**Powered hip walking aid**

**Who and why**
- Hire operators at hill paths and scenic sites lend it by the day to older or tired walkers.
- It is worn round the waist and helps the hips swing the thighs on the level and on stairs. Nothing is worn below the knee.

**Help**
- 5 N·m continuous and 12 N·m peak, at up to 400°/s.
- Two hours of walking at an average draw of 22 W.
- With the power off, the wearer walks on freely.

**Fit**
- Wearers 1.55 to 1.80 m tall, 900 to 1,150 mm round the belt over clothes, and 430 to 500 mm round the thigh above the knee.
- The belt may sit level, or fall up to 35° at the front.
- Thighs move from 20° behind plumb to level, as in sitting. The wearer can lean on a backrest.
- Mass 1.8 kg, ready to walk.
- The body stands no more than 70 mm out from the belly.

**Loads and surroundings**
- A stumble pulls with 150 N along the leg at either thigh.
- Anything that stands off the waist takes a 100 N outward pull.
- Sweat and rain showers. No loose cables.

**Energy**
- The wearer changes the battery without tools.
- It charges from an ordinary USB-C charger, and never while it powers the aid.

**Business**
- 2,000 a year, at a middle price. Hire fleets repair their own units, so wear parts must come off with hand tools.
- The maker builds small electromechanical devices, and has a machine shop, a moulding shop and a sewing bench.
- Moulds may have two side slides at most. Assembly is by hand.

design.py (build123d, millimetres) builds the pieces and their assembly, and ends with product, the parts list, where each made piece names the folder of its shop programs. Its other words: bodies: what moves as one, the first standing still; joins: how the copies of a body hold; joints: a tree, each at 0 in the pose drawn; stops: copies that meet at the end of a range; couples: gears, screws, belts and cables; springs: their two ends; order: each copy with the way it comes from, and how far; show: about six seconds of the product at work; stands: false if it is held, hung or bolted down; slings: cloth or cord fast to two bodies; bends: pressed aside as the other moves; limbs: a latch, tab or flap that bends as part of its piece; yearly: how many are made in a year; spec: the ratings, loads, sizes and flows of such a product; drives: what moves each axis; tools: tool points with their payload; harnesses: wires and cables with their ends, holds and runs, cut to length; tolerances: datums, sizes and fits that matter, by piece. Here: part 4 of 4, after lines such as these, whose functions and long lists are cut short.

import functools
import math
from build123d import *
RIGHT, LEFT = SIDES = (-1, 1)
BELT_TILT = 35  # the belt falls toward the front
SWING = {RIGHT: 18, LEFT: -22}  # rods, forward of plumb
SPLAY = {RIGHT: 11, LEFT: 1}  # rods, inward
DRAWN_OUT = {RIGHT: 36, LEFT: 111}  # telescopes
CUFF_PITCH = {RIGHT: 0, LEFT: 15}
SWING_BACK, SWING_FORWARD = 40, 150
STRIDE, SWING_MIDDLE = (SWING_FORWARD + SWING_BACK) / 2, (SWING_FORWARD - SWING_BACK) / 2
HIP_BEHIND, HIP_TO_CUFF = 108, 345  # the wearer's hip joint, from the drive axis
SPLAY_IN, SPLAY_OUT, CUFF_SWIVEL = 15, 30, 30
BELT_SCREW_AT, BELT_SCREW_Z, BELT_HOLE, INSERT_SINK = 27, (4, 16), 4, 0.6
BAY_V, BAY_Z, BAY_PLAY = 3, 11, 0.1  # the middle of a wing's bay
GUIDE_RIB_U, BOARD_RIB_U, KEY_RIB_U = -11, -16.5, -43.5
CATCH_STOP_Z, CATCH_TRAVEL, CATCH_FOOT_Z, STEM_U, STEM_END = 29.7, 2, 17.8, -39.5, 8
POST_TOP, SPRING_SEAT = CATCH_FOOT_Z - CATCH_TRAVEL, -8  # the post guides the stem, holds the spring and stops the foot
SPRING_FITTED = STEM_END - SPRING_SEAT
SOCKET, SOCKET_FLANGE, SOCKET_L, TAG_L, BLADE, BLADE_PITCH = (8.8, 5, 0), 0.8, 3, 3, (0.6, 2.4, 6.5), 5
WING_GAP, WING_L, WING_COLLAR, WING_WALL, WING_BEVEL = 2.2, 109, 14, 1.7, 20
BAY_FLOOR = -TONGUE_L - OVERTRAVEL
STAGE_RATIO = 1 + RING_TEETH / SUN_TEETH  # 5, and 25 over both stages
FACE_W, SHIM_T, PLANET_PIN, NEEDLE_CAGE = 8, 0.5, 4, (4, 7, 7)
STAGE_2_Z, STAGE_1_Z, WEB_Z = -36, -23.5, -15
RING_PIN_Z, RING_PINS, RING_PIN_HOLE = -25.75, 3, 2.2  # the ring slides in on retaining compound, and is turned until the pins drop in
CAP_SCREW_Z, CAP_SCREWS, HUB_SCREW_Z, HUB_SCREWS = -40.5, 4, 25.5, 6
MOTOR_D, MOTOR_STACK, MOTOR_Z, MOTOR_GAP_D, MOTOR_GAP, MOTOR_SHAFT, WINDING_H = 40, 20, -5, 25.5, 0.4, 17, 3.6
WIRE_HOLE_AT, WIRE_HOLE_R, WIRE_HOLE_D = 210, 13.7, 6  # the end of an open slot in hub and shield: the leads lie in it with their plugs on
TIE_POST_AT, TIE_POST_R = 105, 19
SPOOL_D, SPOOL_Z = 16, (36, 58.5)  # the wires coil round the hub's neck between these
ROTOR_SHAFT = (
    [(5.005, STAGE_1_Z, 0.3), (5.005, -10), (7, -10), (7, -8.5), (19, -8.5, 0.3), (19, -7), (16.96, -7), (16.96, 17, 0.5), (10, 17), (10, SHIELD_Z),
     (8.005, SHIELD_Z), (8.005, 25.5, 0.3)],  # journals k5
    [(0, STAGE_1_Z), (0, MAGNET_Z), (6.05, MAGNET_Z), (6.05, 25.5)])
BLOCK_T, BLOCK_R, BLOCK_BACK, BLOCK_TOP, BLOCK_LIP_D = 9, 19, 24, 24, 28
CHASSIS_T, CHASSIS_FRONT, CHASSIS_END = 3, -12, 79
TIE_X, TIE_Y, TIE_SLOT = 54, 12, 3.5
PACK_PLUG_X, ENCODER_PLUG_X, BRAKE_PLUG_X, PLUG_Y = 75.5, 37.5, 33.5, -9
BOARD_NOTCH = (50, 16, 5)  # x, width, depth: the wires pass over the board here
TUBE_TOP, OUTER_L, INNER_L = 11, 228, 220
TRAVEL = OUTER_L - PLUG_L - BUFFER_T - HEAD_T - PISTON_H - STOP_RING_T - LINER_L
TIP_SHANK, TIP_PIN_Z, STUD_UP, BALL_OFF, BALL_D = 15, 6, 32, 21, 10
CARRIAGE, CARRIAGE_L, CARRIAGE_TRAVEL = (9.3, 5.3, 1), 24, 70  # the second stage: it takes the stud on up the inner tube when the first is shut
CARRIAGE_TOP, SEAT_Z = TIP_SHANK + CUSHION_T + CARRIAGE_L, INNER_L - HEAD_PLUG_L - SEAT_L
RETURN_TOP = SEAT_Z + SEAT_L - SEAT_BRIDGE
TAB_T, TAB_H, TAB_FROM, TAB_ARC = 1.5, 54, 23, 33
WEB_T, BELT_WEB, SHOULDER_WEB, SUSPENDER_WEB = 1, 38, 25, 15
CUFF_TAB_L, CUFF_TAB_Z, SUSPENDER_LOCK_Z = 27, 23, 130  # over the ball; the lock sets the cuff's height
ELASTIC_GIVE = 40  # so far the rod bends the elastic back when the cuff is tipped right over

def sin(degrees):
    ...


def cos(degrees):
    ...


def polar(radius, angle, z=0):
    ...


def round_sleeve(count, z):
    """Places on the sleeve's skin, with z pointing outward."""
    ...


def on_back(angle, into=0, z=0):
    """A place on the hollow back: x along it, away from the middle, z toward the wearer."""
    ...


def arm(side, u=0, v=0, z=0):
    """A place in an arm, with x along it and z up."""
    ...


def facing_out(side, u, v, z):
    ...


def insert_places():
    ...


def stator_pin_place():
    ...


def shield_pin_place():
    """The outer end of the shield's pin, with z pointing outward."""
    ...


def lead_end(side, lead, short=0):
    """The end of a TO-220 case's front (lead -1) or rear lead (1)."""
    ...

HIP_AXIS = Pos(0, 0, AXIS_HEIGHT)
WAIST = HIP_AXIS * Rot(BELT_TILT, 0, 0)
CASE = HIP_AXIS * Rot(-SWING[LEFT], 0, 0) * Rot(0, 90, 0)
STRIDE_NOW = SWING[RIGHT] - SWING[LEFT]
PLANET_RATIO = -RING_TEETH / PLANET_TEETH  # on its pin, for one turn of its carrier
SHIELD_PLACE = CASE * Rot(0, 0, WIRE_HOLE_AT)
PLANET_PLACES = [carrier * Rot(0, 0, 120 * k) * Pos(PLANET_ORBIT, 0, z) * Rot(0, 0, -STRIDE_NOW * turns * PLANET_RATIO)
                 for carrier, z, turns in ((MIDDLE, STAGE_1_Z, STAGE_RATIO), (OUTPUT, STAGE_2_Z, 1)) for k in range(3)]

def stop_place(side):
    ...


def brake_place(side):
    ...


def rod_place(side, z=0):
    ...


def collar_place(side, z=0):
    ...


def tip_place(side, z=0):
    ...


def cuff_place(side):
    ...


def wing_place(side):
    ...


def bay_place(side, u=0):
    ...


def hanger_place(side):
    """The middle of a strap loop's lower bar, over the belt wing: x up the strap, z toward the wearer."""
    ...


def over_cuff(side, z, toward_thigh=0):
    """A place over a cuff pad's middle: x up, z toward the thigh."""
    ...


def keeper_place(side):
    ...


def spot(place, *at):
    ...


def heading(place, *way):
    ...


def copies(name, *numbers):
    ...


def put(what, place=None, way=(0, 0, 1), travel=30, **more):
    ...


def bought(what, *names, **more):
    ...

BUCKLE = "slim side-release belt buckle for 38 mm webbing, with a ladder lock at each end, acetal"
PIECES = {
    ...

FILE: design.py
    **bought("MAGNET 6x2.5", "Encoder magnet"),  # magnetised across its diameter
    **bought("shaft circlip DIN 471 20 x 1.2, groove 19 x 1.3", "Circlip", material="spring steel", finish="blackened steel", grams=1.31, flexible=True),
    **bought("hardened dowel pin 4 m6 x 12, steel, ISO 8734", "First planet pin", material="steel", finish="steel", grams=1.2),
    **bought("hardened dowel pin 4 m6 x 14, steel, ISO 8734", "Second planet pin", material="steel", finish="steel", grams=1.4),
    **bought("hardened shim ring 4 x 10 x 0.5, steel", "Planet shim", material="steel", finish="steel", grams=0.26),
    **bought("needle roller cage K 4x7x7 TN, greased", "Needle cage", material="steel", finish="bright steel", grams=0.5),
    **bought("neodymium ring magnet 27 x 20 x 2.5, bore +0.1/0, magnetised across its diameter", "Ring magnet", material="steel", finish="chrome", grams=4.8),
    **bought("sintered bronze bush 4 x 8 x 4", "Pilot bush", material="bronze", finish="bronze", grams=1),
    **bought("flanged composite bush 8 x 10 x 5.5, flange 15", "Hinge bush", material="mild steel strip with sintered bronze and PTFE lining", finish="tin-plated steel", grams=1.9),
    **bought("wave spring washer for bearing 625, 15.6 x 12.8 x 0.2, 20 N", "Wave washer", material="spring steel", finish="bright steel", grams=0.1, flexible=True),
    **bought("split flanged cable grommet 5 x 5.9 x 2.6, flange 8, nylon", "Wire grommet", material="PA6", finish="black plastic", grams=0.04),
    **bought("rotary shaft seal 16 x 22 x 3, single lip without spring, nbr", "Shaft seal", material="rubber NBR", finish="black rubber", grams=1.3),
    **bought("self-adhesive EPDM foam strip 1.8 x 1.5, 320 long", "Front seam seal", material="foam", finish="black rubber", grams=0.1),
    **bought("self-adhesive EPDM foam strip 1.8 x 1.5, 240 long", "Rear seam seal", material="foam", finish="black rubber", grams=0.1),
    **bought("ISO2338 2x3", "Stator pin"),
    **bought("ISO2338 2x4", "Ring pin", "Shield pin"),
    **bought("ISO2338 2x12", "Tie post", "Tip pin"),
    **bought("ISO2338 3x18", "Root pin"),
    **bought("ISO7380 M2.5x5", "Cap screw", "Hub screw", "Yoke screw", "Piston screw", finish="blackened steel"),  # yoke, floor and belt screws, in PC-ABS, have a dry nylon patch; other machine screws and the ball studs take thread lock
    **bought("ISO7380 M2.5x6", "Floor screw", "Board screw", finish="blackened steel"),
    **bought("ISO7380 M3x8", "Belt screw", finish="blackened steel"),
    **bought("large or penny washer ISO7093 M3, 9 x 0.8, zinc steel", "Belt washer", material="steel", finish="zinc steel", grams=0.35),
    **bought("INSERT M3x4", "Belt insert"),
    **bought("tube spacer 3.2 x 4 x 4, brass", "Belt spacer", material="brass", finish="brass", grams=0.15),
    **bought("ISO7380 M3x5", "Tab screw"),
    **bought("ISO7380 M2.5x8", "Chassis screw"),
    **bought("ISO4762 M5x50", "Crank screw", finish="blackened steel"),
    **bought("ISO7045 M2x4", "Encoder screw"),
    **bought("ISO10642 M2x5", "Collar screw", finish="stainless steel"),
    **bought("TAPPING 2.2x9.5", "Arm screw", "Retainer screw", finish="blackened steel"),
    **bought("TAPPING 2.9x13", "Bay screw"),
    **bought("DIN6799 6", "Hinge clip"),
    **bought(BUCKLE, "Buckle socket", material="pom", finish="black plastic", grams=6.4),
    **bought(BUCKLE, "Buckle plug", material="pom", finish="black plastic", grams=5.6),
    **bought("ladder lock 50 mm, acetal, black", "Thigh lock", material="pom", finish="#26262a plastic", grams=2.6),
    **bought("ladder lock 15 mm, acetal, orange", "Suspender lock", material="pom", finish="#f4743a plastic", grams=1.4),
    **bought("webbing loop 25 mm, acetal, black", "Strap loop", material="pom", finish="#26262a plastic", grams=1),
    **bought("three-bar webbing slide 25 mm, acetal, black", "Adjuster", material="pom", finish="#26262a plastic", grams=2)}

DRIVE_AXIS = {"type": "hinge", "at": spot(HIP_AXIS), "axis": [-1, 0, 0]}  # plus swings a rod forward
SWING_RANGE = [end - BELT_TILT - SWING[LEFT] for end in (-SWING_BACK, SWING_FORWARD)]
STRIDE_RANGE = [-STRIDE - STRIDE_NOW, STRIDE - STRIDE_NOW]
BODIES = {
    "waist": ["Housing-1"],
    "motor case": [*[f"{name}-1" for name in ("Sleeve", "Gear cap", "Motor hub", "Tie post", "Wave washer", "Motor stator", "Motor windings",
                                              "Front bearing outer", "Rear bearing outer", "Shield", "Encoder board", "Ring gear", "Wear plate",
                                              "Wire grommet", "Stator pin", "Shield pin")],
                   *copies("Cap screw", 1, 2, 3, 4), *copies("Hub screw", 1, 2, 3, 4, 5, 6), *copies("Encoder screw", 1, 2), *copies("Ring pin", 1, 2, 3),
                   *copies("Main bearing outer", 3, 4), "Main bearing inner-2", "Stop plate-2", "Ring magnet-2", "Crank-2", "Crank screw-2", *copies("Hinge bush", 3, 4)],
    "output": ["Output carrier-1", "Pilot bush-1", "Circlip-1", *copies("Second planet pin", 1, 2, 3), *copies("Planet shim", 4, 5, 6), *copies("Needle cage", 4, 5, 6),
               *copies("Main bearing inner", 1, 3, 4), "Bearing spacer-1", "Stop plate-1", "Ring magnet-1", "Crank-1", "Crank screw-1", *copies("Hinge bush", 1, 2)],
    "rotor": ["Rotor shaft-1", "Motor rotor-1", "Encoder magnet-1", "First sun-1", "Front bearing inner-1", "Rear bearing inner-1"],
    "mid carrier": ["Mid carrier-1", "Second sun-1", "Thrust washer-1", *copies("First planet pin", 1, 2, 3), *copies("Planet shim", 1, 2, 3), *copies("Needle cage", 1, 2, 3)],
    **{f"planet {n}": [f"Planet-{n}"] for n in range(1, 7)}}
JOINTS = [
    # Each rod has its own stops on the frame: side by side both have the whole swing, and with the left in mid-swing the stride ends on the right one's
    {"name": "swing", "on": "waist", "moves": "motor case", **DRIVE_AXIS, "range": SWING_RANGE, "after": {"stride": -STRIDE_NOW}, "holds_by": "load", "posed": True},
    {"name": "stride", "on": "motor case", "moves": "output", **DRIVE_AXIS, "range": STRIDE_RANGE, "after": {"swing": sum(SWING_RANGE) / 2}},
    {"name": "mid carrier", "on": "motor case", "moves": "mid carrier", **DRIVE_AXIS},
    {"name": "rotor", "on": "motor case", "moves": "rotor", **DRIVE_AXIS},
    *[{"name": f"planet {n}", "on": "mid carrier" if n < 4 else "output", "moves": f"planet {n}", **DRIVE_AXIS, "at": spot(place)} for n, place in enumerate(PLANET_PLACES, 1)]]
COUPLES = [
    {"follows": "mid carrier", "drive": "stride", "ratio": STAGE_RATIO, "between": ["Second sun-1", "Planet-4"], "planet": True},
    {"follows": "rotor", "drive": "mid carrier", "ratio": STAGE_RATIO, "between": ["First sun-1", "Planet-1"], "planet": True},
    *[{"follows": f"planet {n}", "drive": "mid carrier" if n < 4 else "stride", "ratio": PLANET_RATIO, "between": [f"Planet-{n}", "Ring gear-1"], "planet": True} for n in range(1, 7)]]
STOPS = [*[{"joint": "swing", "at": end, "between": ["Stop plate-2", "Left block-1"]} for end in SWING_RANGE],
         *[{"joint": "stride", "at": end, "between": ["Stop plate-1", "Right block-1"]} for end in STRIDE_RANGE]]
JOINS = [
    *[[a, b, "press"] for b, pressed in {
        "Sleeve-1": ["Front bearing outer-1", "Stator pin-1", *copies("Ring pin", 1, 2, 3)],
        "Motor hub-1": ["Tie post-1", "Shield-1"],
        "Shield-1": ["Shield pin-1"],
        "Gear cap-1": copies("Main bearing outer", 3, 4),
        "Rotor shaft-1": ["First sun-1", "Front bearing inner-1", "Rear bearing inner-1"],
        "Mid carrier-1": copies("First planet pin", 1, 2, 3),
        "Output carrier-1": ["Pilot bush-1", *copies("Second planet pin", 1, 2, 3)],
        "Right block-1": ["Main bearing outer-1"],
        "Left block-1": ["Main bearing outer-2"],
        "Housing-1": [*copies("Shaft seal", 1, 2), *copies("Belt insert", 1, 2, 3, 4)]}.items() for a in pressed],  # the knurled inserts are melted in
    *[[a, "Output carrier-1", "glue"] for a in (*copies("Main bearing inner", 1, 3, 4), "Stop plate-1")],
    *[[a, "Motor hub-1", "glue"] for a in ("Main bearing inner-2", "Stop plate-2")], *[[f"Ring magnet-{n}", f"Stop plate-{n}", "glue"] for n in (1, 2)],
    ["Ring gear-1", "Sleeve-1", "glue"], ["Second sun-1", "Mid carrier-1", "glue"],
    ["Motor stator-1", "Sleeve-1", "glue"], ["Motor rotor-1", "Rotor shaft-1", "glue"], ["Encoder magnet-1", "Rotor shaft-1", "glue"],
    *[[a, "Housing-1", "glue"] for a in ("Lens-1", "Front seam seal-1", "Rear seam seal-1", "Belly pad-1")], ["Lamp board-1", "Lens-1", "glue"],
    ["Coil guard-1", "Chassis-1", "glue"], ["Coil guard-1", "Main board-1", "glue"],
    ["Wire grommet-1", "Motor hub-1", "glue"]]  # a dab of silicone, which peels off for repair
SPRINGS, SLINGS, BENDS, LIMBS = [], [], [], []

DOWN, FRONT, REAR, ACROSS = (0, 0, -1), (0, -1, 0), (0, 1, 0), (1, 0, 0)
ORDER = [
    {"group": "rotor", "steps": [put("Rotor shaft-1"), put("Motor rotor-1", CASE, travel=40), put("Encoder magnet-1", CASE),
                                 put(["Rear bearing inner-1", "Rear bearing outer-1"], CASE)]},
    {"group": "motor end", "steps": [
        put("Shield-1"), put("Shield pin-1", SHIELD_PLACE * shield_pin_place()), put("Wave washer-1", CASE, DOWN), put("Encoder board-1", CASE),
        put(copies("Encoder screw", 1, 2), CASE), put("Motor hub-1", CASE), put("Tie post-1", CASE, travel=50)]},
    {"group": "first stage", "steps": [  # teeth and needles of both stages take 3 g of synthetic NLGI 1 gear grease, for life
        put("Mid carrier-1"), put("Thrust washer-1", CASE, DOWN), put("Second sun-1", CASE, DOWN),
        *[put(copies(name, 1, 2, 3), CASE) for name in ("First planet pin", "Planet shim", "Needle cage", "Planet")]]},
    {"group": "gear cap", "steps": [put("Gear cap-1"), put(["Main bearing inner-4", "Main bearing outer-4"], CASE)]},
    {"group": "second stage", "steps": [
        put("Output carrier-1"), put(["Pilot bush-1", *copies("Second planet pin", 1, 2, 3)], CASE),
        put("@gear cap", CASE, DOWN, 45), put("Bearing spacer-1", CASE, DOWN), put(["Main bearing inner-3", "Main bearing outer-3"], CASE, DOWN),
        put("Circlip-1", CASE, DOWN), *[put(copies(name, 4, 5, 6), CASE) for name in ("Planet shim", "Needle cage", "Planet")]]},
    {"group": "left block", "steps": [put("Left block-1"), put(["Main bearing inner-2", "Main bearing outer-2"], CASE, DOWN)]},
    {"group": "right block", "steps": [put("Right block-1"), put(["Main bearing inner-1", "Main bearing outer-1"], CASE)]},
    {"group": "chassis", "steps": [  # both tabs take thermal paste
        put("Chassis-1"), put(["Brake resistor-1", "Brake cut-out-1"], WAIST, DOWN), put(copies("Tab screw", 1, 2), WAIST, DOWN)]},
    {"group": "drive", "steps": [
        put("Sleeve-1"), put("Stator pin-1", CASE * stator_pin_place()), put("Wear plate-1", CASE, DOWN, 40), put("Ring gear-1", CASE, DOWN, 40),
        *[put(f"Ring pin-{n}", CASE * at) for n, at in enumerate(round_sleeve(RING_PINS, 0), 1)],
        put(["Front bearing inner-1", "Front bearing outer-1"], CASE, travel=50), put(["Motor stator-1", "Motor windings-1"], CASE, travel=50),
        put("@rotor", CASE, travel=60), put("First sun-1", CASE, DOWN, 40), put("@motor end", CASE), put("Wire grommet-1", SHIELD_PLACE, ACROSS),
        *[put(f"Hub screw-{n}", CASE * at) for n, at in enumerate(round_sleeve(HUB_SCREWS, 0), 1)],
        put("@first stage", CASE, DOWN, 40), put("@second stage", CASE, DOWN),
        *[put(f"Cap screw-{n}", CASE * at) for n, at in enumerate(round_sleeve(CAP_SCREWS, 0), 1)],
        put("@right block", CASE, DOWN), put("@left block", CASE),
        *[put(f"{name}-{n}", stop_place(side)) for name in ("Stop plate", "Ring magnet") for n, side in enumerate(SIDES, 1)],
        put("@chassis", WAIST), put(copies("Chassis screw", 1, 2, 3, 4), WAIST), put("Main board-1", WAIST, REAR), put(copies("Board screw", 1, 2, 3, 4), WAIST, REAR),
        put("Coil guard-1", in_place="wound")]},
    {"group": "lamp", "steps": [put("Lens-1"), put("Lamp board-1", WAIST, REAR)]},
    *[{"group": f"{hand} bay", "steps": [put(f"Bay-{n}"), put(f"Blade socket-{n}", bay_place(side), travel=40)]} for n, (side, hand) in enumerate(zip(SIDES, ("right", "left")), 1)],
    put("Housing-1"), *[put(f"Belt insert-{n}", WAIST * at, travel=10) for n, at in enumerate(insert_places(), 1)],
    *[put(f"Key-{n}", path=[heading(WAIST * facing_out(side, 0, 0, 0), 0, 0, -5.5), heading(WAIST, 0, 0, 40)]) for n, side in enumerate(SIDES, 1)],
    put(copies("Key board", 1, 2), WAIST, travel=40), put("@right bay", WAIST, travel=40), put("@left bay", WAIST, travel=40), put(copies("Bay screw", 1, 2), WAIST),
    put("@drive", WAIST, travel=70),
    put(copies("Floor screw", 1, 2), WAIST, DOWN), put("@lamp", WAIST), put(copies("Catch spring", 1, 2), WAIST), put(copies("Catch", 1, 2), WAIST),
    put(copies("Catch gasket", 1, 2), WAIST),
    put(["Front seam seal-1", "Rear seam seal-1"], WAIST), put("Yoke-1", WAIST), put(copies("Yoke screw", 1, 2, 3), WAIST), put(copies("Arm screw", 1, 2), WAIST, DOWN, 70),
    put("Belly pad-1", WAIST, REAR, 80)]

for n, (side, hand) in enumerate(zip(SIDES, ("right", "left")), 1):
    one, pair = (lambda name: f"{name}-{n}"), (lambda name: copies(name, 2 * n - 1, 2 * n))
    rod, cuff, wing, seat = rod_place(side), cuff_place(side), wing_place(side), WAIST * arm(side, STEM_U, BAY_V, SPRING_SEAT)
    suspender, shoulder_strap, webbing = (f"{hand.title()} {name}-1" for name in ("suspender", "shoulder strap", "belt webbing"))
    outward, (inner_patch, _), (inner_tab, outer_tab) = (side, 0, 0), pair("Hook patch")[::side], pair("Strap tab")[::side]
    splay, slide = [SPLAY[side] - SPLAY_IN, SPLAY[side] + SPLAY_OUT], [-DRAWN_OUT[side], TRAVEL - DRAWN_OUT[side]]
    tilt = int(math.sqrt(CUFF_SWIVEL**2 - CUFF_PITCH[side] ** 2))
    BODIES |= {
        f"{hand} rod": [*map(one, ("Rod root", "Outer tube", "Liner", "Collar", "Root pin", "Rod buffer", "Hinge pin", "Hinge clip")), *pair("Collar screw")],
        f"{hand} slider": [*map(one, ("Inner tube", "Piston", "Piston head", "Stop ring", "Tip", "Tip pin", "Carriage cushion", "Carriage spring", "Guide sleeve")), *pair("Piston screw")],
        f"{hand} carriage": [*map(one, ("Carriage", "Guide rod", "Ball stud"))],
        f"{hand} cuff": [*map(one, ("Cuff plate", "Retainer", "Cuff pad", "Thigh strap", "Lock strap", "Thigh lock", "Tail patch", "Cuff tab", "Cuff elastic", "Suspender lock")),
                         *pair("Retainer screw"), *pair("Hook patch"), *pair("Strap tab")],
        f"{hand} catch": [one("Catch"), one("Catch gasket")],
        f"{hand} battery": [*map(one, ("Wing shell", "Wing back", "Wing trim", "Wing gasket", "Pack cells", "Pack protection", "Socket seal"))]}
    JOINTS += [
        {"name": f"{hand} splay", "type": "hinge", "on": "output" if side == RIGHT else "motor case", "moves": f"{hand} rod", "at": spot(rod),
         "axis": heading(rod, 0, -side, 0), "range": splay, "holds_by": "load", "posed": True},
        {"name": f"{hand} slide", "type": "slide", "on": f"{hand} rod", "moves": f"{hand} slider", "at": spot(collar_place(side)), "axis": heading(rod, DOWN),
         "range": slide, "holds_by": "load", "posed": True},
        {"name": f"{hand} carriage", "type": "slide", "on": f"{hand} slider", "moves": f"{hand} carriage", "at": spot(tip_place(side, STUD_UP)), "axis": heading(rod, 0, 0, 1),
         "range": [0, CARRIAGE_TRAVEL], "after": {f"{hand} slide": slide[0]}},
        {"name": f"{hand} cuff", "type": "ball", "on": f"{hand} carriage", "moves": f"{hand} cuff", "at": spot(cuff), "axis": heading(rod, REAR),
         "range": {"tilt": [-tilt, tilt], "lean": [-CUFF_SWIVEL - CUFF_PITCH[side], CUFF_SWIVEL - CUFF_PITCH[side]], "turn": [-CUFF_SWIVEL, CUFF_SWIVEL]},
         "after": {f"{hand} elastic": ELASTIC_GIVE}, "holds_by": "load", "posed": True},
        {"name": f"{hand} catch", "type": "slide", "on": "waist", "moves": f"{hand} catch", "at": spot(seat), "axis": heading(WAIST, DOWN), "range": [0, CATCH_TRAVEL]},
        {"name": f"{hand} battery", "type": "slide", "on": "waist", "moves": f"{hand} battery", "at": spot(wing), "axis": heading(wing, ACROSS),
         "range": [0, WING_L], "comes_out": True, "after": {f"{hand} catch": CATCH_TRAVEL}, "holds_by": [one("Catch"), one("Wing shell")]}]
    STOPS += [{"joint": f"{hand} {joint}", "at": at, "between": [one(a), b]} for joint, at, a, b in (
        ("splay", splay[0], "Rod root", one("Crank")), ("splay", splay[1], "Rod root", one("Crank")), ("slide", slide[0], "Piston head", one("Rod buffer")),
        ("slide", slide[1], "Stop ring", one("Liner")), ("carriage", 0, "Carriage", one("Carriage cushion")), ("carriage", CARRIAGE_TRAVEL, "Ball stud", one("Inner tube")),
        ("catch", 0, "Catch", "Yoke-1"), ("catch", CATCH_TRAVEL, "Catch", "Housing-1"))]
    SPRINGS += [{"copy": one("Catch spring"), "from": ["waist", spot(seat)], "to": [f"{hand} catch", spot(seat, 0, 0, SPRING_FITTED)]},
                {"copy": one("Carriage spring"), "from": [f"{hand} slider", spot(tip_place(side, RETURN_TOP))], "to": [f"{hand} carriage", spot(tip_place(side, CARRIAGE_TOP))]}]
    SLINGS += [[suspender, "waist", f"{hand} elastic"]]
    # A suspender gives way round a crank and its rod, and so keeps clear of all that is in them
    in_rod = [*map(one, ("Crank", "Crank screw", "Carriage", "Guide rod")), *pair("Hinge bush"), *BODIES[f"{hand} rod"], *BODIES[f"{hand} slider"]]
    BENDS += [[suspender, copy] for copy in in_rod] + [[webbing, one(name)] for name in ("Wing shell", "Wing back", "Wing trim")]
    LIMBS += [{"name": f"{hand} elastic", "of": one("Cuff elastic"), "box": [[CUFF_TAB_L / 2, -SUSPENDER_WEB, -10], [SUSPENDER_LOCK_Z, SUSPENDER_WEB, 10]],
               "at": spot(over_cuff(side, CUFF_TAB_Z + CUFF_TAB_L, TAB_T + WEB_T / 2)), "axis": heading(cuff, -1, 0, 0), "range": [0, ELASTIC_GIVE],
               "with": [one("Suspender lock")]}]
    JOINS += [
        [one("Catch gasket"), one("Catch"), "glue"], [one("Wing gasket"), one("Wing shell"), "glue"],
        [one("Wing shell"), one("Wing back"), "weld"], [one("Wing trim"), one("Wing shell"), "glue"], [one("Blade socket"), one("Bay"), "glue"],
        [one("Pack cells"), one("Wing back"), "glue"], *[[a, one("Crank"), "press"] for a in pair("Hinge bush")],
        *[[one(a), one("Rod root"), how] for a, how in (("Root pin", "press"), ("Outer tube", "glue"), ("Rod buffer", "glue"))],
        [one("Tip pin"), one("Tip"), "press"],
        *[[one(a), one(b), "glue"] for a, b in (("Stop ring", "Inner tube"), ("Carriage cushion", "Tip"), ("Guide rod", "Carriage"))],
        *[[a, one("Cuff plate"), "glue"] for a in (one("Cuff pad"), *pair("Hook patch"))],
        *[[a, one("Thigh strap"), "sew"] for a in (inner_patch, inner_tab, one("Tail patch"))],
        *[[a, one("Lock strap"), "sew"] for a in (outer_tab, one("Thigh lock"))],  # this end of the cuff only hooks on its patch
        *[[one(a), one(b), "sew"] for a, b in (("Cuff tab", "Cuff pad"), ("Cuff elastic", "Cuff tab"), ("Keeper", "Back pad"))],
        *[[a, one("Belt wing"), "sew"] for a in (webbing, one("Hanger"), one("Wing pad"), suspender)], [one("Back pad"), webbing, "sew"], [suspender, one("Suspender lock"), "sew"],  # a wing pad by its outer end only: it folds back off the belt screws
        [one("Hanger"), one("Strap loop"), "sew"], [shoulder_strap, one("Adjuster"), "sew"], [shoulder_strap, one("Back pad"), "sew"]]
    ORDER += [
        put(one("Belt wing"), WAIST * on_back(side * BELT_SCREW_AT), travel=20),
        *[put(pair(name), WAIST * on_back(side * BELT_SCREW_AT), travel=20) for name in ("Belt spacer", "Belt washer", "Belt screw")],
        {"group": f"{hand} crank", "steps": [put(one("Crank")), *[put(bush, path=[heading(rod, 0, -face * 4.5, 0), heading(rod, 0, 0, -25)]) for bush, face in zip(pair("Hinge bush"), SIDES)]]},
        {"group": f"{hand} root", "steps": [put(one("Rod root")), put(one("Rod buffer"), rod, DOWN)]},
        put(one("Shaft seal"), WAIST, outward, 60), put(f"@{hand} crank", WAIST, outward, 80), put(one("Crank screw"), WAIST, outward, 90),
        {"group": f"{hand} slider", "steps": [put(one("Inner tube")), *[put(one(name), rod) for name in ("Stop ring", "Piston", "Piston head")], *[put(screw, rod, (face, 0, 0)) for screw, face in zip(pair("Piston screw"), SIDES)]]},
        {"group": f"{hand} carriage", "steps": [put(one("Carriage")), put(one("Guide rod"), rod)]},
        {"group": f"{hand} tip", "steps": [put(one("Tip")), put(one("Carriage cushion"), rod)]},
        {"group": f"{hand} garter", "steps": [put(one("Suspender lock")), put(one("Cuff elastic"), in_place="threaded")]},
        {"group": f"{hand} cuff", "steps": [
            put(one("Cuff plate")), put(one("Cuff pad"), cuff, REAR, 60), put(one("Cuff tab"), cuff, REAR, 60), put(pair("Hook patch"), cuff, FRONT),
            put([one("Thigh strap"), one("Lock strap")], in_place="wound"), put(one("Thigh lock"), along=one("Thigh strap")), put(one("Tail patch"), cuff, travel=60),
            put(pair("Strap tab"), cuff, FRONT), put(f"@{hand} garter", cuff, REAR)]},
        {"group": f"{hand} rod", "steps": [
            put(one("Outer tube")), put(one("Liner"), rod, DOWN, 70), put(one("Collar"), rod, DOWN),
            *[put(screw, rod, (face, 0, 0)) for screw, face in zip(pair("Collar screw"), SIDES)], put(f"@{hand} slider", rod, travel=370),
            put(f"@{hand} root", rod, travel=40), put(one("Root pin"), rod, ACROSS),
            put(one("Guide sleeve"), rod, DOWN, INNER_L), put(one("Carriage spring"), rod, DOWN, INNER_L), put(f"@{hand} carriage", rod, DOWN, 160),
            put(f"@{hand} tip", rod, DOWN), put(one("Tip pin"), rod, ACROSS),
            put(f"@{hand} swivel", rod, REAR), put(f"@{hand} cuff", cuff, REAR), put(pair("Retainer screw"), cuff, FRONT, 40)]},
        put(f"@{hand} rod", rod, DOWN, 20), put(one("Hinge pin"), rod, FRONT), put(one("Hinge clip"), rod, (-1, 0, 0), 15)]
    ORDER.insert(0, {"group": f"{hand} swivel", "steps": [put(one("Ball stud")), put(one("Retainer"), path=[heading(cuff, 0, -2.5, 0), heading(rod, 0, -2, -5 * sin(CUFF_PITCH[side])), heading(rod, 0, -30, 0)])]})
    ORDER += [
        {"group": f"{hand} battery", "steps": [put(one("Wing back")), put([one("Pack cells"), one("Pack protection")], wing),
                                               *[put(one(name), wing) for name in ("Socket seal", "Wing shell", "Wing trim")], put(one("Wing gasket"), wing, (-1, 0, 0))]},
        {"group": f"{hand} hanger", "steps": [put(one("Strap loop")), put(one("Hanger"), in_place="threaded")]},
        put(f"@{hand} hanger", hanger_place(side), ACROSS, 60), put(f"@{hand} battery", wing, ACROSS, aside={copy: heading(WAIST, 0, 0, -CATCH_TRAVEL) for copy in BODIES[f"{hand} catch"]}),
        put([webbing, suspender], in_place="threaded"), put(one("Wing pad"), WAIST * on_back(side * BELT_SCREW_AT)),
        put(one("Back pad"), WAIST, travel=70), put(one("Keeper"), keeper_place(side), DOWN)]
ORDER += [
    put("Buckle socket-1", along="Right belt webbing-1"), put("Buckle plug-1", along="Left belt webbing-1"),
    put(["Right shoulder strap-1", "Left shoulder strap-1"], in_place="threaded"), put("Adjuster-1", along="Right shoulder strap-1"), put("Adjuster-2", along="Left shoulder strap-1")]

# Electrics
#   PACK, 14.4 V, 4.2 A at rated torque and 10 A peak: the two wings in series, over the pack leads to J1 and J2, through the 8 A slow fuse F1 and the ideal diode Q9
#   VM, 14.4 V: PACK behind the load switch Q7; it feeds the bridge and the converters. D3 takes only spikes
#   Braking returns 27 W at most at rated torque. It charges the wings only through Q11, which the comparator U15 opens over 16.7 V, and the processor when either wing is full
#   Brake resistor: the chopper Q10 from 17.9 V, 1.8 A and 32 W, J8, the brake lead. The chassis is its heat sink, and the cut-out in series opens at 75 C.
#       The processor counts the chopper's on-time, and fades the braking out before that
#   +10V, 5 mA: regulator U11, for the gate drivers. +3V3, 0.1 A: converter U2; it feeds processor, radio, sensors, encoder and lamps
#   Motor: bridge Q1 to Q6 (60 V, 35 A) with a two-way shunt amplifier in each leg, J3, three cores of the drive harness. No brake, so the legs stay free without power
#   Rotor encoder: the processor's SPI with CRC, J4, five cores of the drive harness. Each rod's own angle: U13 and U14, at the ring magnets. Motion sensor: on the main board
#   Winding thermistor: J4, two cores. At about 5 K/W to the air, walking (4 W of loss) warms the winding by 20 K and rated torque (9 W) by 45 K; help is cut back from 80 C
#   Power and stop key (right): J6; it wakes Q7, and a press while running shuts the bridge by the timer's break input. Mode key (left): J7
#   Lamps: J5; they show the emptier wing. Each wing has its own USB-C socket, which is in reach only when the wing is out of its bay and so off the series circuit;
#       its own board watches its thermistor
COIL_R, COIL_TURN = 14, 360 + 180 + TIE_POST_AT - BELT_TILT - SWING[LEFT]  # from the tie post round the hub's neck to the chassis
ALONG_DRIVE = heading(CASE, 0, 0, 1)
on_main_board = lambda ref, **more: {"board": "Main board-1", "ref": ref, **more}
on_windings = lambda radius, angle: spot(SHIELD_PLACE, polar(radius, angle, MOTOR_Z + MOTOR_STACK + WINDING_H) + (WIRE_HOLE_R, 0))
on_lead = lambda copy, side, lead: {"on": copy, "by": "solder", "at": spot(brake_place(side), lead_end(side, lead, 1)), "out": heading(WAIST, REAR)}
under_chassis = lambda side, d: {"tie": "Chassis-1", "at": spot(WAIST, side * TIE_X, TIE_Y, BLOCK_TOP - d / 2), "along": heading(WAIST, REAR)}
cores = lambda a, b, size, **nets: [[net.replace("V33", "+3V3"), f"{a}.{n}", f"{b}.{n}", f"{size} {colour}", 0.02] for n, (net, colour) in enumerate(nets.items(), 1)]
HARNESSES = [
    {"name": "Drive", "after": "Motor windings-1",
     "ends": {"motor": {"on": "Motor windings-1", "by": "lead", "at": on_windings(0, 0), "out": ALONG_DRIVE,
                        "pins": {**{phase: on_windings(1.1, 120 * k) for k, phase in enumerate("UVW")}, "T1": on_windings(1.7, 60), "T2": on_windings(1.7, -60)}},
              "encoder": {"board": "Encoder board-1", "ref": "J1", "after": "Encoder screw-1"},
              "bridge": on_main_board("J3", after="Board screw-1"), "angle": on_main_board("J4", after="Board screw-1")},
     "holds": {"hub": {"by": "glue", "on": "Wire grommet-1", "at": spot(SHIELD_PLACE, WIRE_HOLE_R, 0, SPOOL_Z[0] - 0.5), "along": ALONG_DRIVE, "after": "Wire grommet-1"},
               "post": {"tie": "Tie post-1", "at": spot(CASE, polar(TIE_POST_R - 3.5, TIE_POST_AT, SPOOL_Z[0] + 4)), "along": heading(CASE, polar(1, TIE_POST_AT - 90))},
               "chassis": {**under_chassis(LEFT, 5.2), "after": "Chassis screw-1"}},
     "runs": [["motor", 18, "hub"], ["encoder", 15, "hub"], ["hub", 30, "post"],
              {"via": ["post", 156, *[spot(CASE, polar(COIL_R, TIE_POST_AT - COIL_TURN * k / 14, SPOOL_Z[0] + 4 + k)) for k in range(1, 14)], "chassis"], "cover": "braid"},
              ["chassis", 28, "bridge"], ["chassis", 41, spot(WAIST, BOARD_NOTCH[0] - 5, BLOCK_BACK + 1, 20), "angle"]],
     "wires": [*[[phase, f"motor.{phase}", f"bridge.{3 - k}", f"AWG22 silicone {colour}", 3] for k, (phase, colour) in enumerate(zip("UVW", ("yellow", "green", "blue")))],
               *cores("encoder", "angle", "AWG30 silicone", V33="red", GND="black", ENC_CS="white", ENC_CLK="orange", ENC_DO="grey"),
               ["WINDING", "motor.T1", "angle.6", "AWG30 silicone violet", 0.001], ["GND", "motor.T2", "angle.7", "AWG30 silicone brown", 0.001]]},
    {"name": "Lamp lead", "after": "Chassis screw-1",
     "holds": {"front": {"by": "tape", "on": "Chassis-1", "at": spot(WAIST, -45, CHASSIS_FRONT + 2, BLOCK_TOP - 1), "along": [-1, 0, 0]}, "chassis": under_chassis(RIGHT, 2.2)},
     "ends": {"lamps": {"board": "Lamp board-1", "ref": "J1", "out": heading(WAIST, REAR)}, "main": on_main_board("J5", after="Board screw-1")},
     "runs": [{"dressed": True, "via": ["lamps", 43, spot(WAIST, -20, -16.5, 20.5), spot(WAIST, -32, -19, 22), "front"]},
              ["front", 27, "chassis", 27, spot(WAIST, -TIE_X, BLOCK_BACK + 1, 20), "main"]],
     "wires": cores("lamps", "main", "AWG30 silicone", V33="red", LAMP1="white", LAMP2="orange", LAMP3="grey")},
    {"name": "Brake link", "after": "Tab screw-1",
     "ends": {"cutout": on_lead("Brake cut-out-1", RIGHT, 1), "resistor": on_lead("Brake resistor-1", LEFT, 1)},
     "runs": [["cutout", 55, "resistor"]], "wires": [["LINK", "cutout.1", "resistor.1", "AWG24 silicone red", 1.8]]},
    {"name": "Brake lead", "after": "Tab screw-1",
     "ends": {"main": on_main_board("J8", after="Board screw-1"), "cutout": on_lead("Brake cut-out-1", RIGHT, -1), "resistor": on_lead("Brake resistor-1", LEFT, -1)},
     "runs": [["main", 22, "cutout"], ["main", 80, "resistor"]],
     "wires": [["VM", "main.2", "cutout.1", "AWG24 silicone red", 1.8], ["DUMP", "resistor.1", "main.1", "AWG24 silicone black", 1.8]]}]
for n, (side, hand, key_net) in enumerate(zip(SIDES, ("Right", "Left"), ("POWER_KEY", "MODE_KEY")), 1):
    in_arm = lambda *at: spot(WAIST * arm(side, *at))
    plus, minus = ("PACK", "MID", "GND")[n - 1:n + 1]
    HARNESSES += [
        {"name": f"{hand} pack lead", "after": "@drive",
         "ends": {"blades": {"on": f"Blade socket-{n}", "by": "solder", "at": in_arm(BAY_FLOOR - SOCKET_L - TAG_L / 2, BAY_V, BAY_Z), "out": heading(WAIST * arm(side), 0, side, 0),
                             "row": heading(WAIST, 0, 0, side), "pitch": BLADE_PITCH}, "main": on_main_board(f"J{n}", amps=8.5, keyed="each lead reaches only its own socket")},
         "runs": [["blades", 48, in_arm(STEM_U, BAY_V + 11, BAY_Z + 4), spot(WAIST, side * (PACK_PLUG_X + 5), 33, 23), "main"]],
         "wires": [[plus, "blades.1", "main.1", "AWG18 silicone red", 4.2], [minus, "blades.2", "main.2", "AWG18 silicone black", 4.2]]},
        {"name": f"{hand} key lead", "after": "@drive",
         "ends": {"key": {"board": f"Key board-{n}", "ref": "J1"}, "main": on_main_board(f"J{5 + n}", keyed="each lead reaches only its own socket")},
         "runs": [["key", 76, in_arm(KEY_RIB_U - 4, -9, 16), spot(WAIST, side * 86, 33, 4), spot(WAIST, side * PACK_PLUG_X, 38, 3), "main"]],
         "wires": [[f"KEY>{key_net}", "key.1", "main.1", "AWG30 silicone white", 0.001], ["GND", "key.2", "main.2", "AWG30 silicone black", 0.001]]}]


def reach(angle):
    """From the drive axis to a cuff that stays at its place on the thigh."""
    return math.sqrt(HIP_TO_CUFF**2 - (HIP_BEHIND * cos(angle)) ** 2) - HIP_BEHIND * sin(angle)


def thigh_lead(angle):
    """By so many degrees the thigh is ahead of its rod."""
    return math.degrees(math.asin(HIP_BEHIND * cos(angle) / HIP_TO_CUFF))


def gait(right, left, seconds, splay=(0, 0)):
    move = {"swing": left - SWING[LEFT], "stride": right - left - STRIDE_NOW}
    for side, hand, angle, out in zip(SIDES, ("right", "left"), (right, left), splay):
        slide, lean = (round(law(angle) - law(SWING[side]), 1) for law in (reach, thigh_lead))
        move |= {f"{hand} slide": max(slide, -DRAWN_OUT[side]), f"{hand} carriage": round(max(0, -slide - DRAWN_OUT[side]), 1)}
        move |= {f"{hand} splay": out, f"{hand} cuff.lean": lean, f"{hand} elastic": round(max(0, -lean - CUFF_PITCH[side]) * ELASTIC_GIVE / CUFF_SWIVEL, 1)}
    return {"move": move, "seconds": seconds}


product = {
    "name": "Front-drive hip walking aid", "yearly": 2000, "pieces": PIECES, "bodies": BODIES, "joins": JOINS, "joints": JOINTS, "stops": STOPS,
    "couples": COUPLES, "springs": SPRINGS, "slings": SLINGS, "bends": BENDS, "limbs": LIMBS,
    "order": ORDER, "harnesses": HARNESSES,
    "tolerances": {"Rotor shaft": {"features": [{"at": [ROTOR_SHAFT[0][0][0] / 2, 0, STAGE_1_Z + FACE_W / 2], "size": [-0.004, 0.001]}]}},  # the first sun's journal, 5 k5
    "drives": [{"joint": "stride", "by": ["Motor stator-1", "Motor rotor-1"], "rated": 5, "peak": 12, "speed": 400, "brake": False}],
    "show": [{"light": True, "seconds": 0.3}, gait(-22, 18, 0.8, (10, -8)), gait(18, -22, 0.8), gait(-22, 18, 0.8, (10, -8)),
             gait(62, -15, 1, (11, 1)), gait(-15, 62, 1, (11, 1)), gait(110, 110, 1.3, (18, 8)), gait(18, -22, 1.3)],
    "tools": [{"on": f"Cuff plate-{n}", "at": spot(cuff_place(side)), "payload_kg": 0} for n, side in enumerate(SIDES, 1)],  # the cuffs push the thighs, and carry nothing
    "stands": False,  # the wearer carries it
    "spec": {"grams": 1800, "volts": 14.4, "watts": 22, "run_hours": 2, "loads": [{"joint": "stride", "newton_metres": 12}]}}
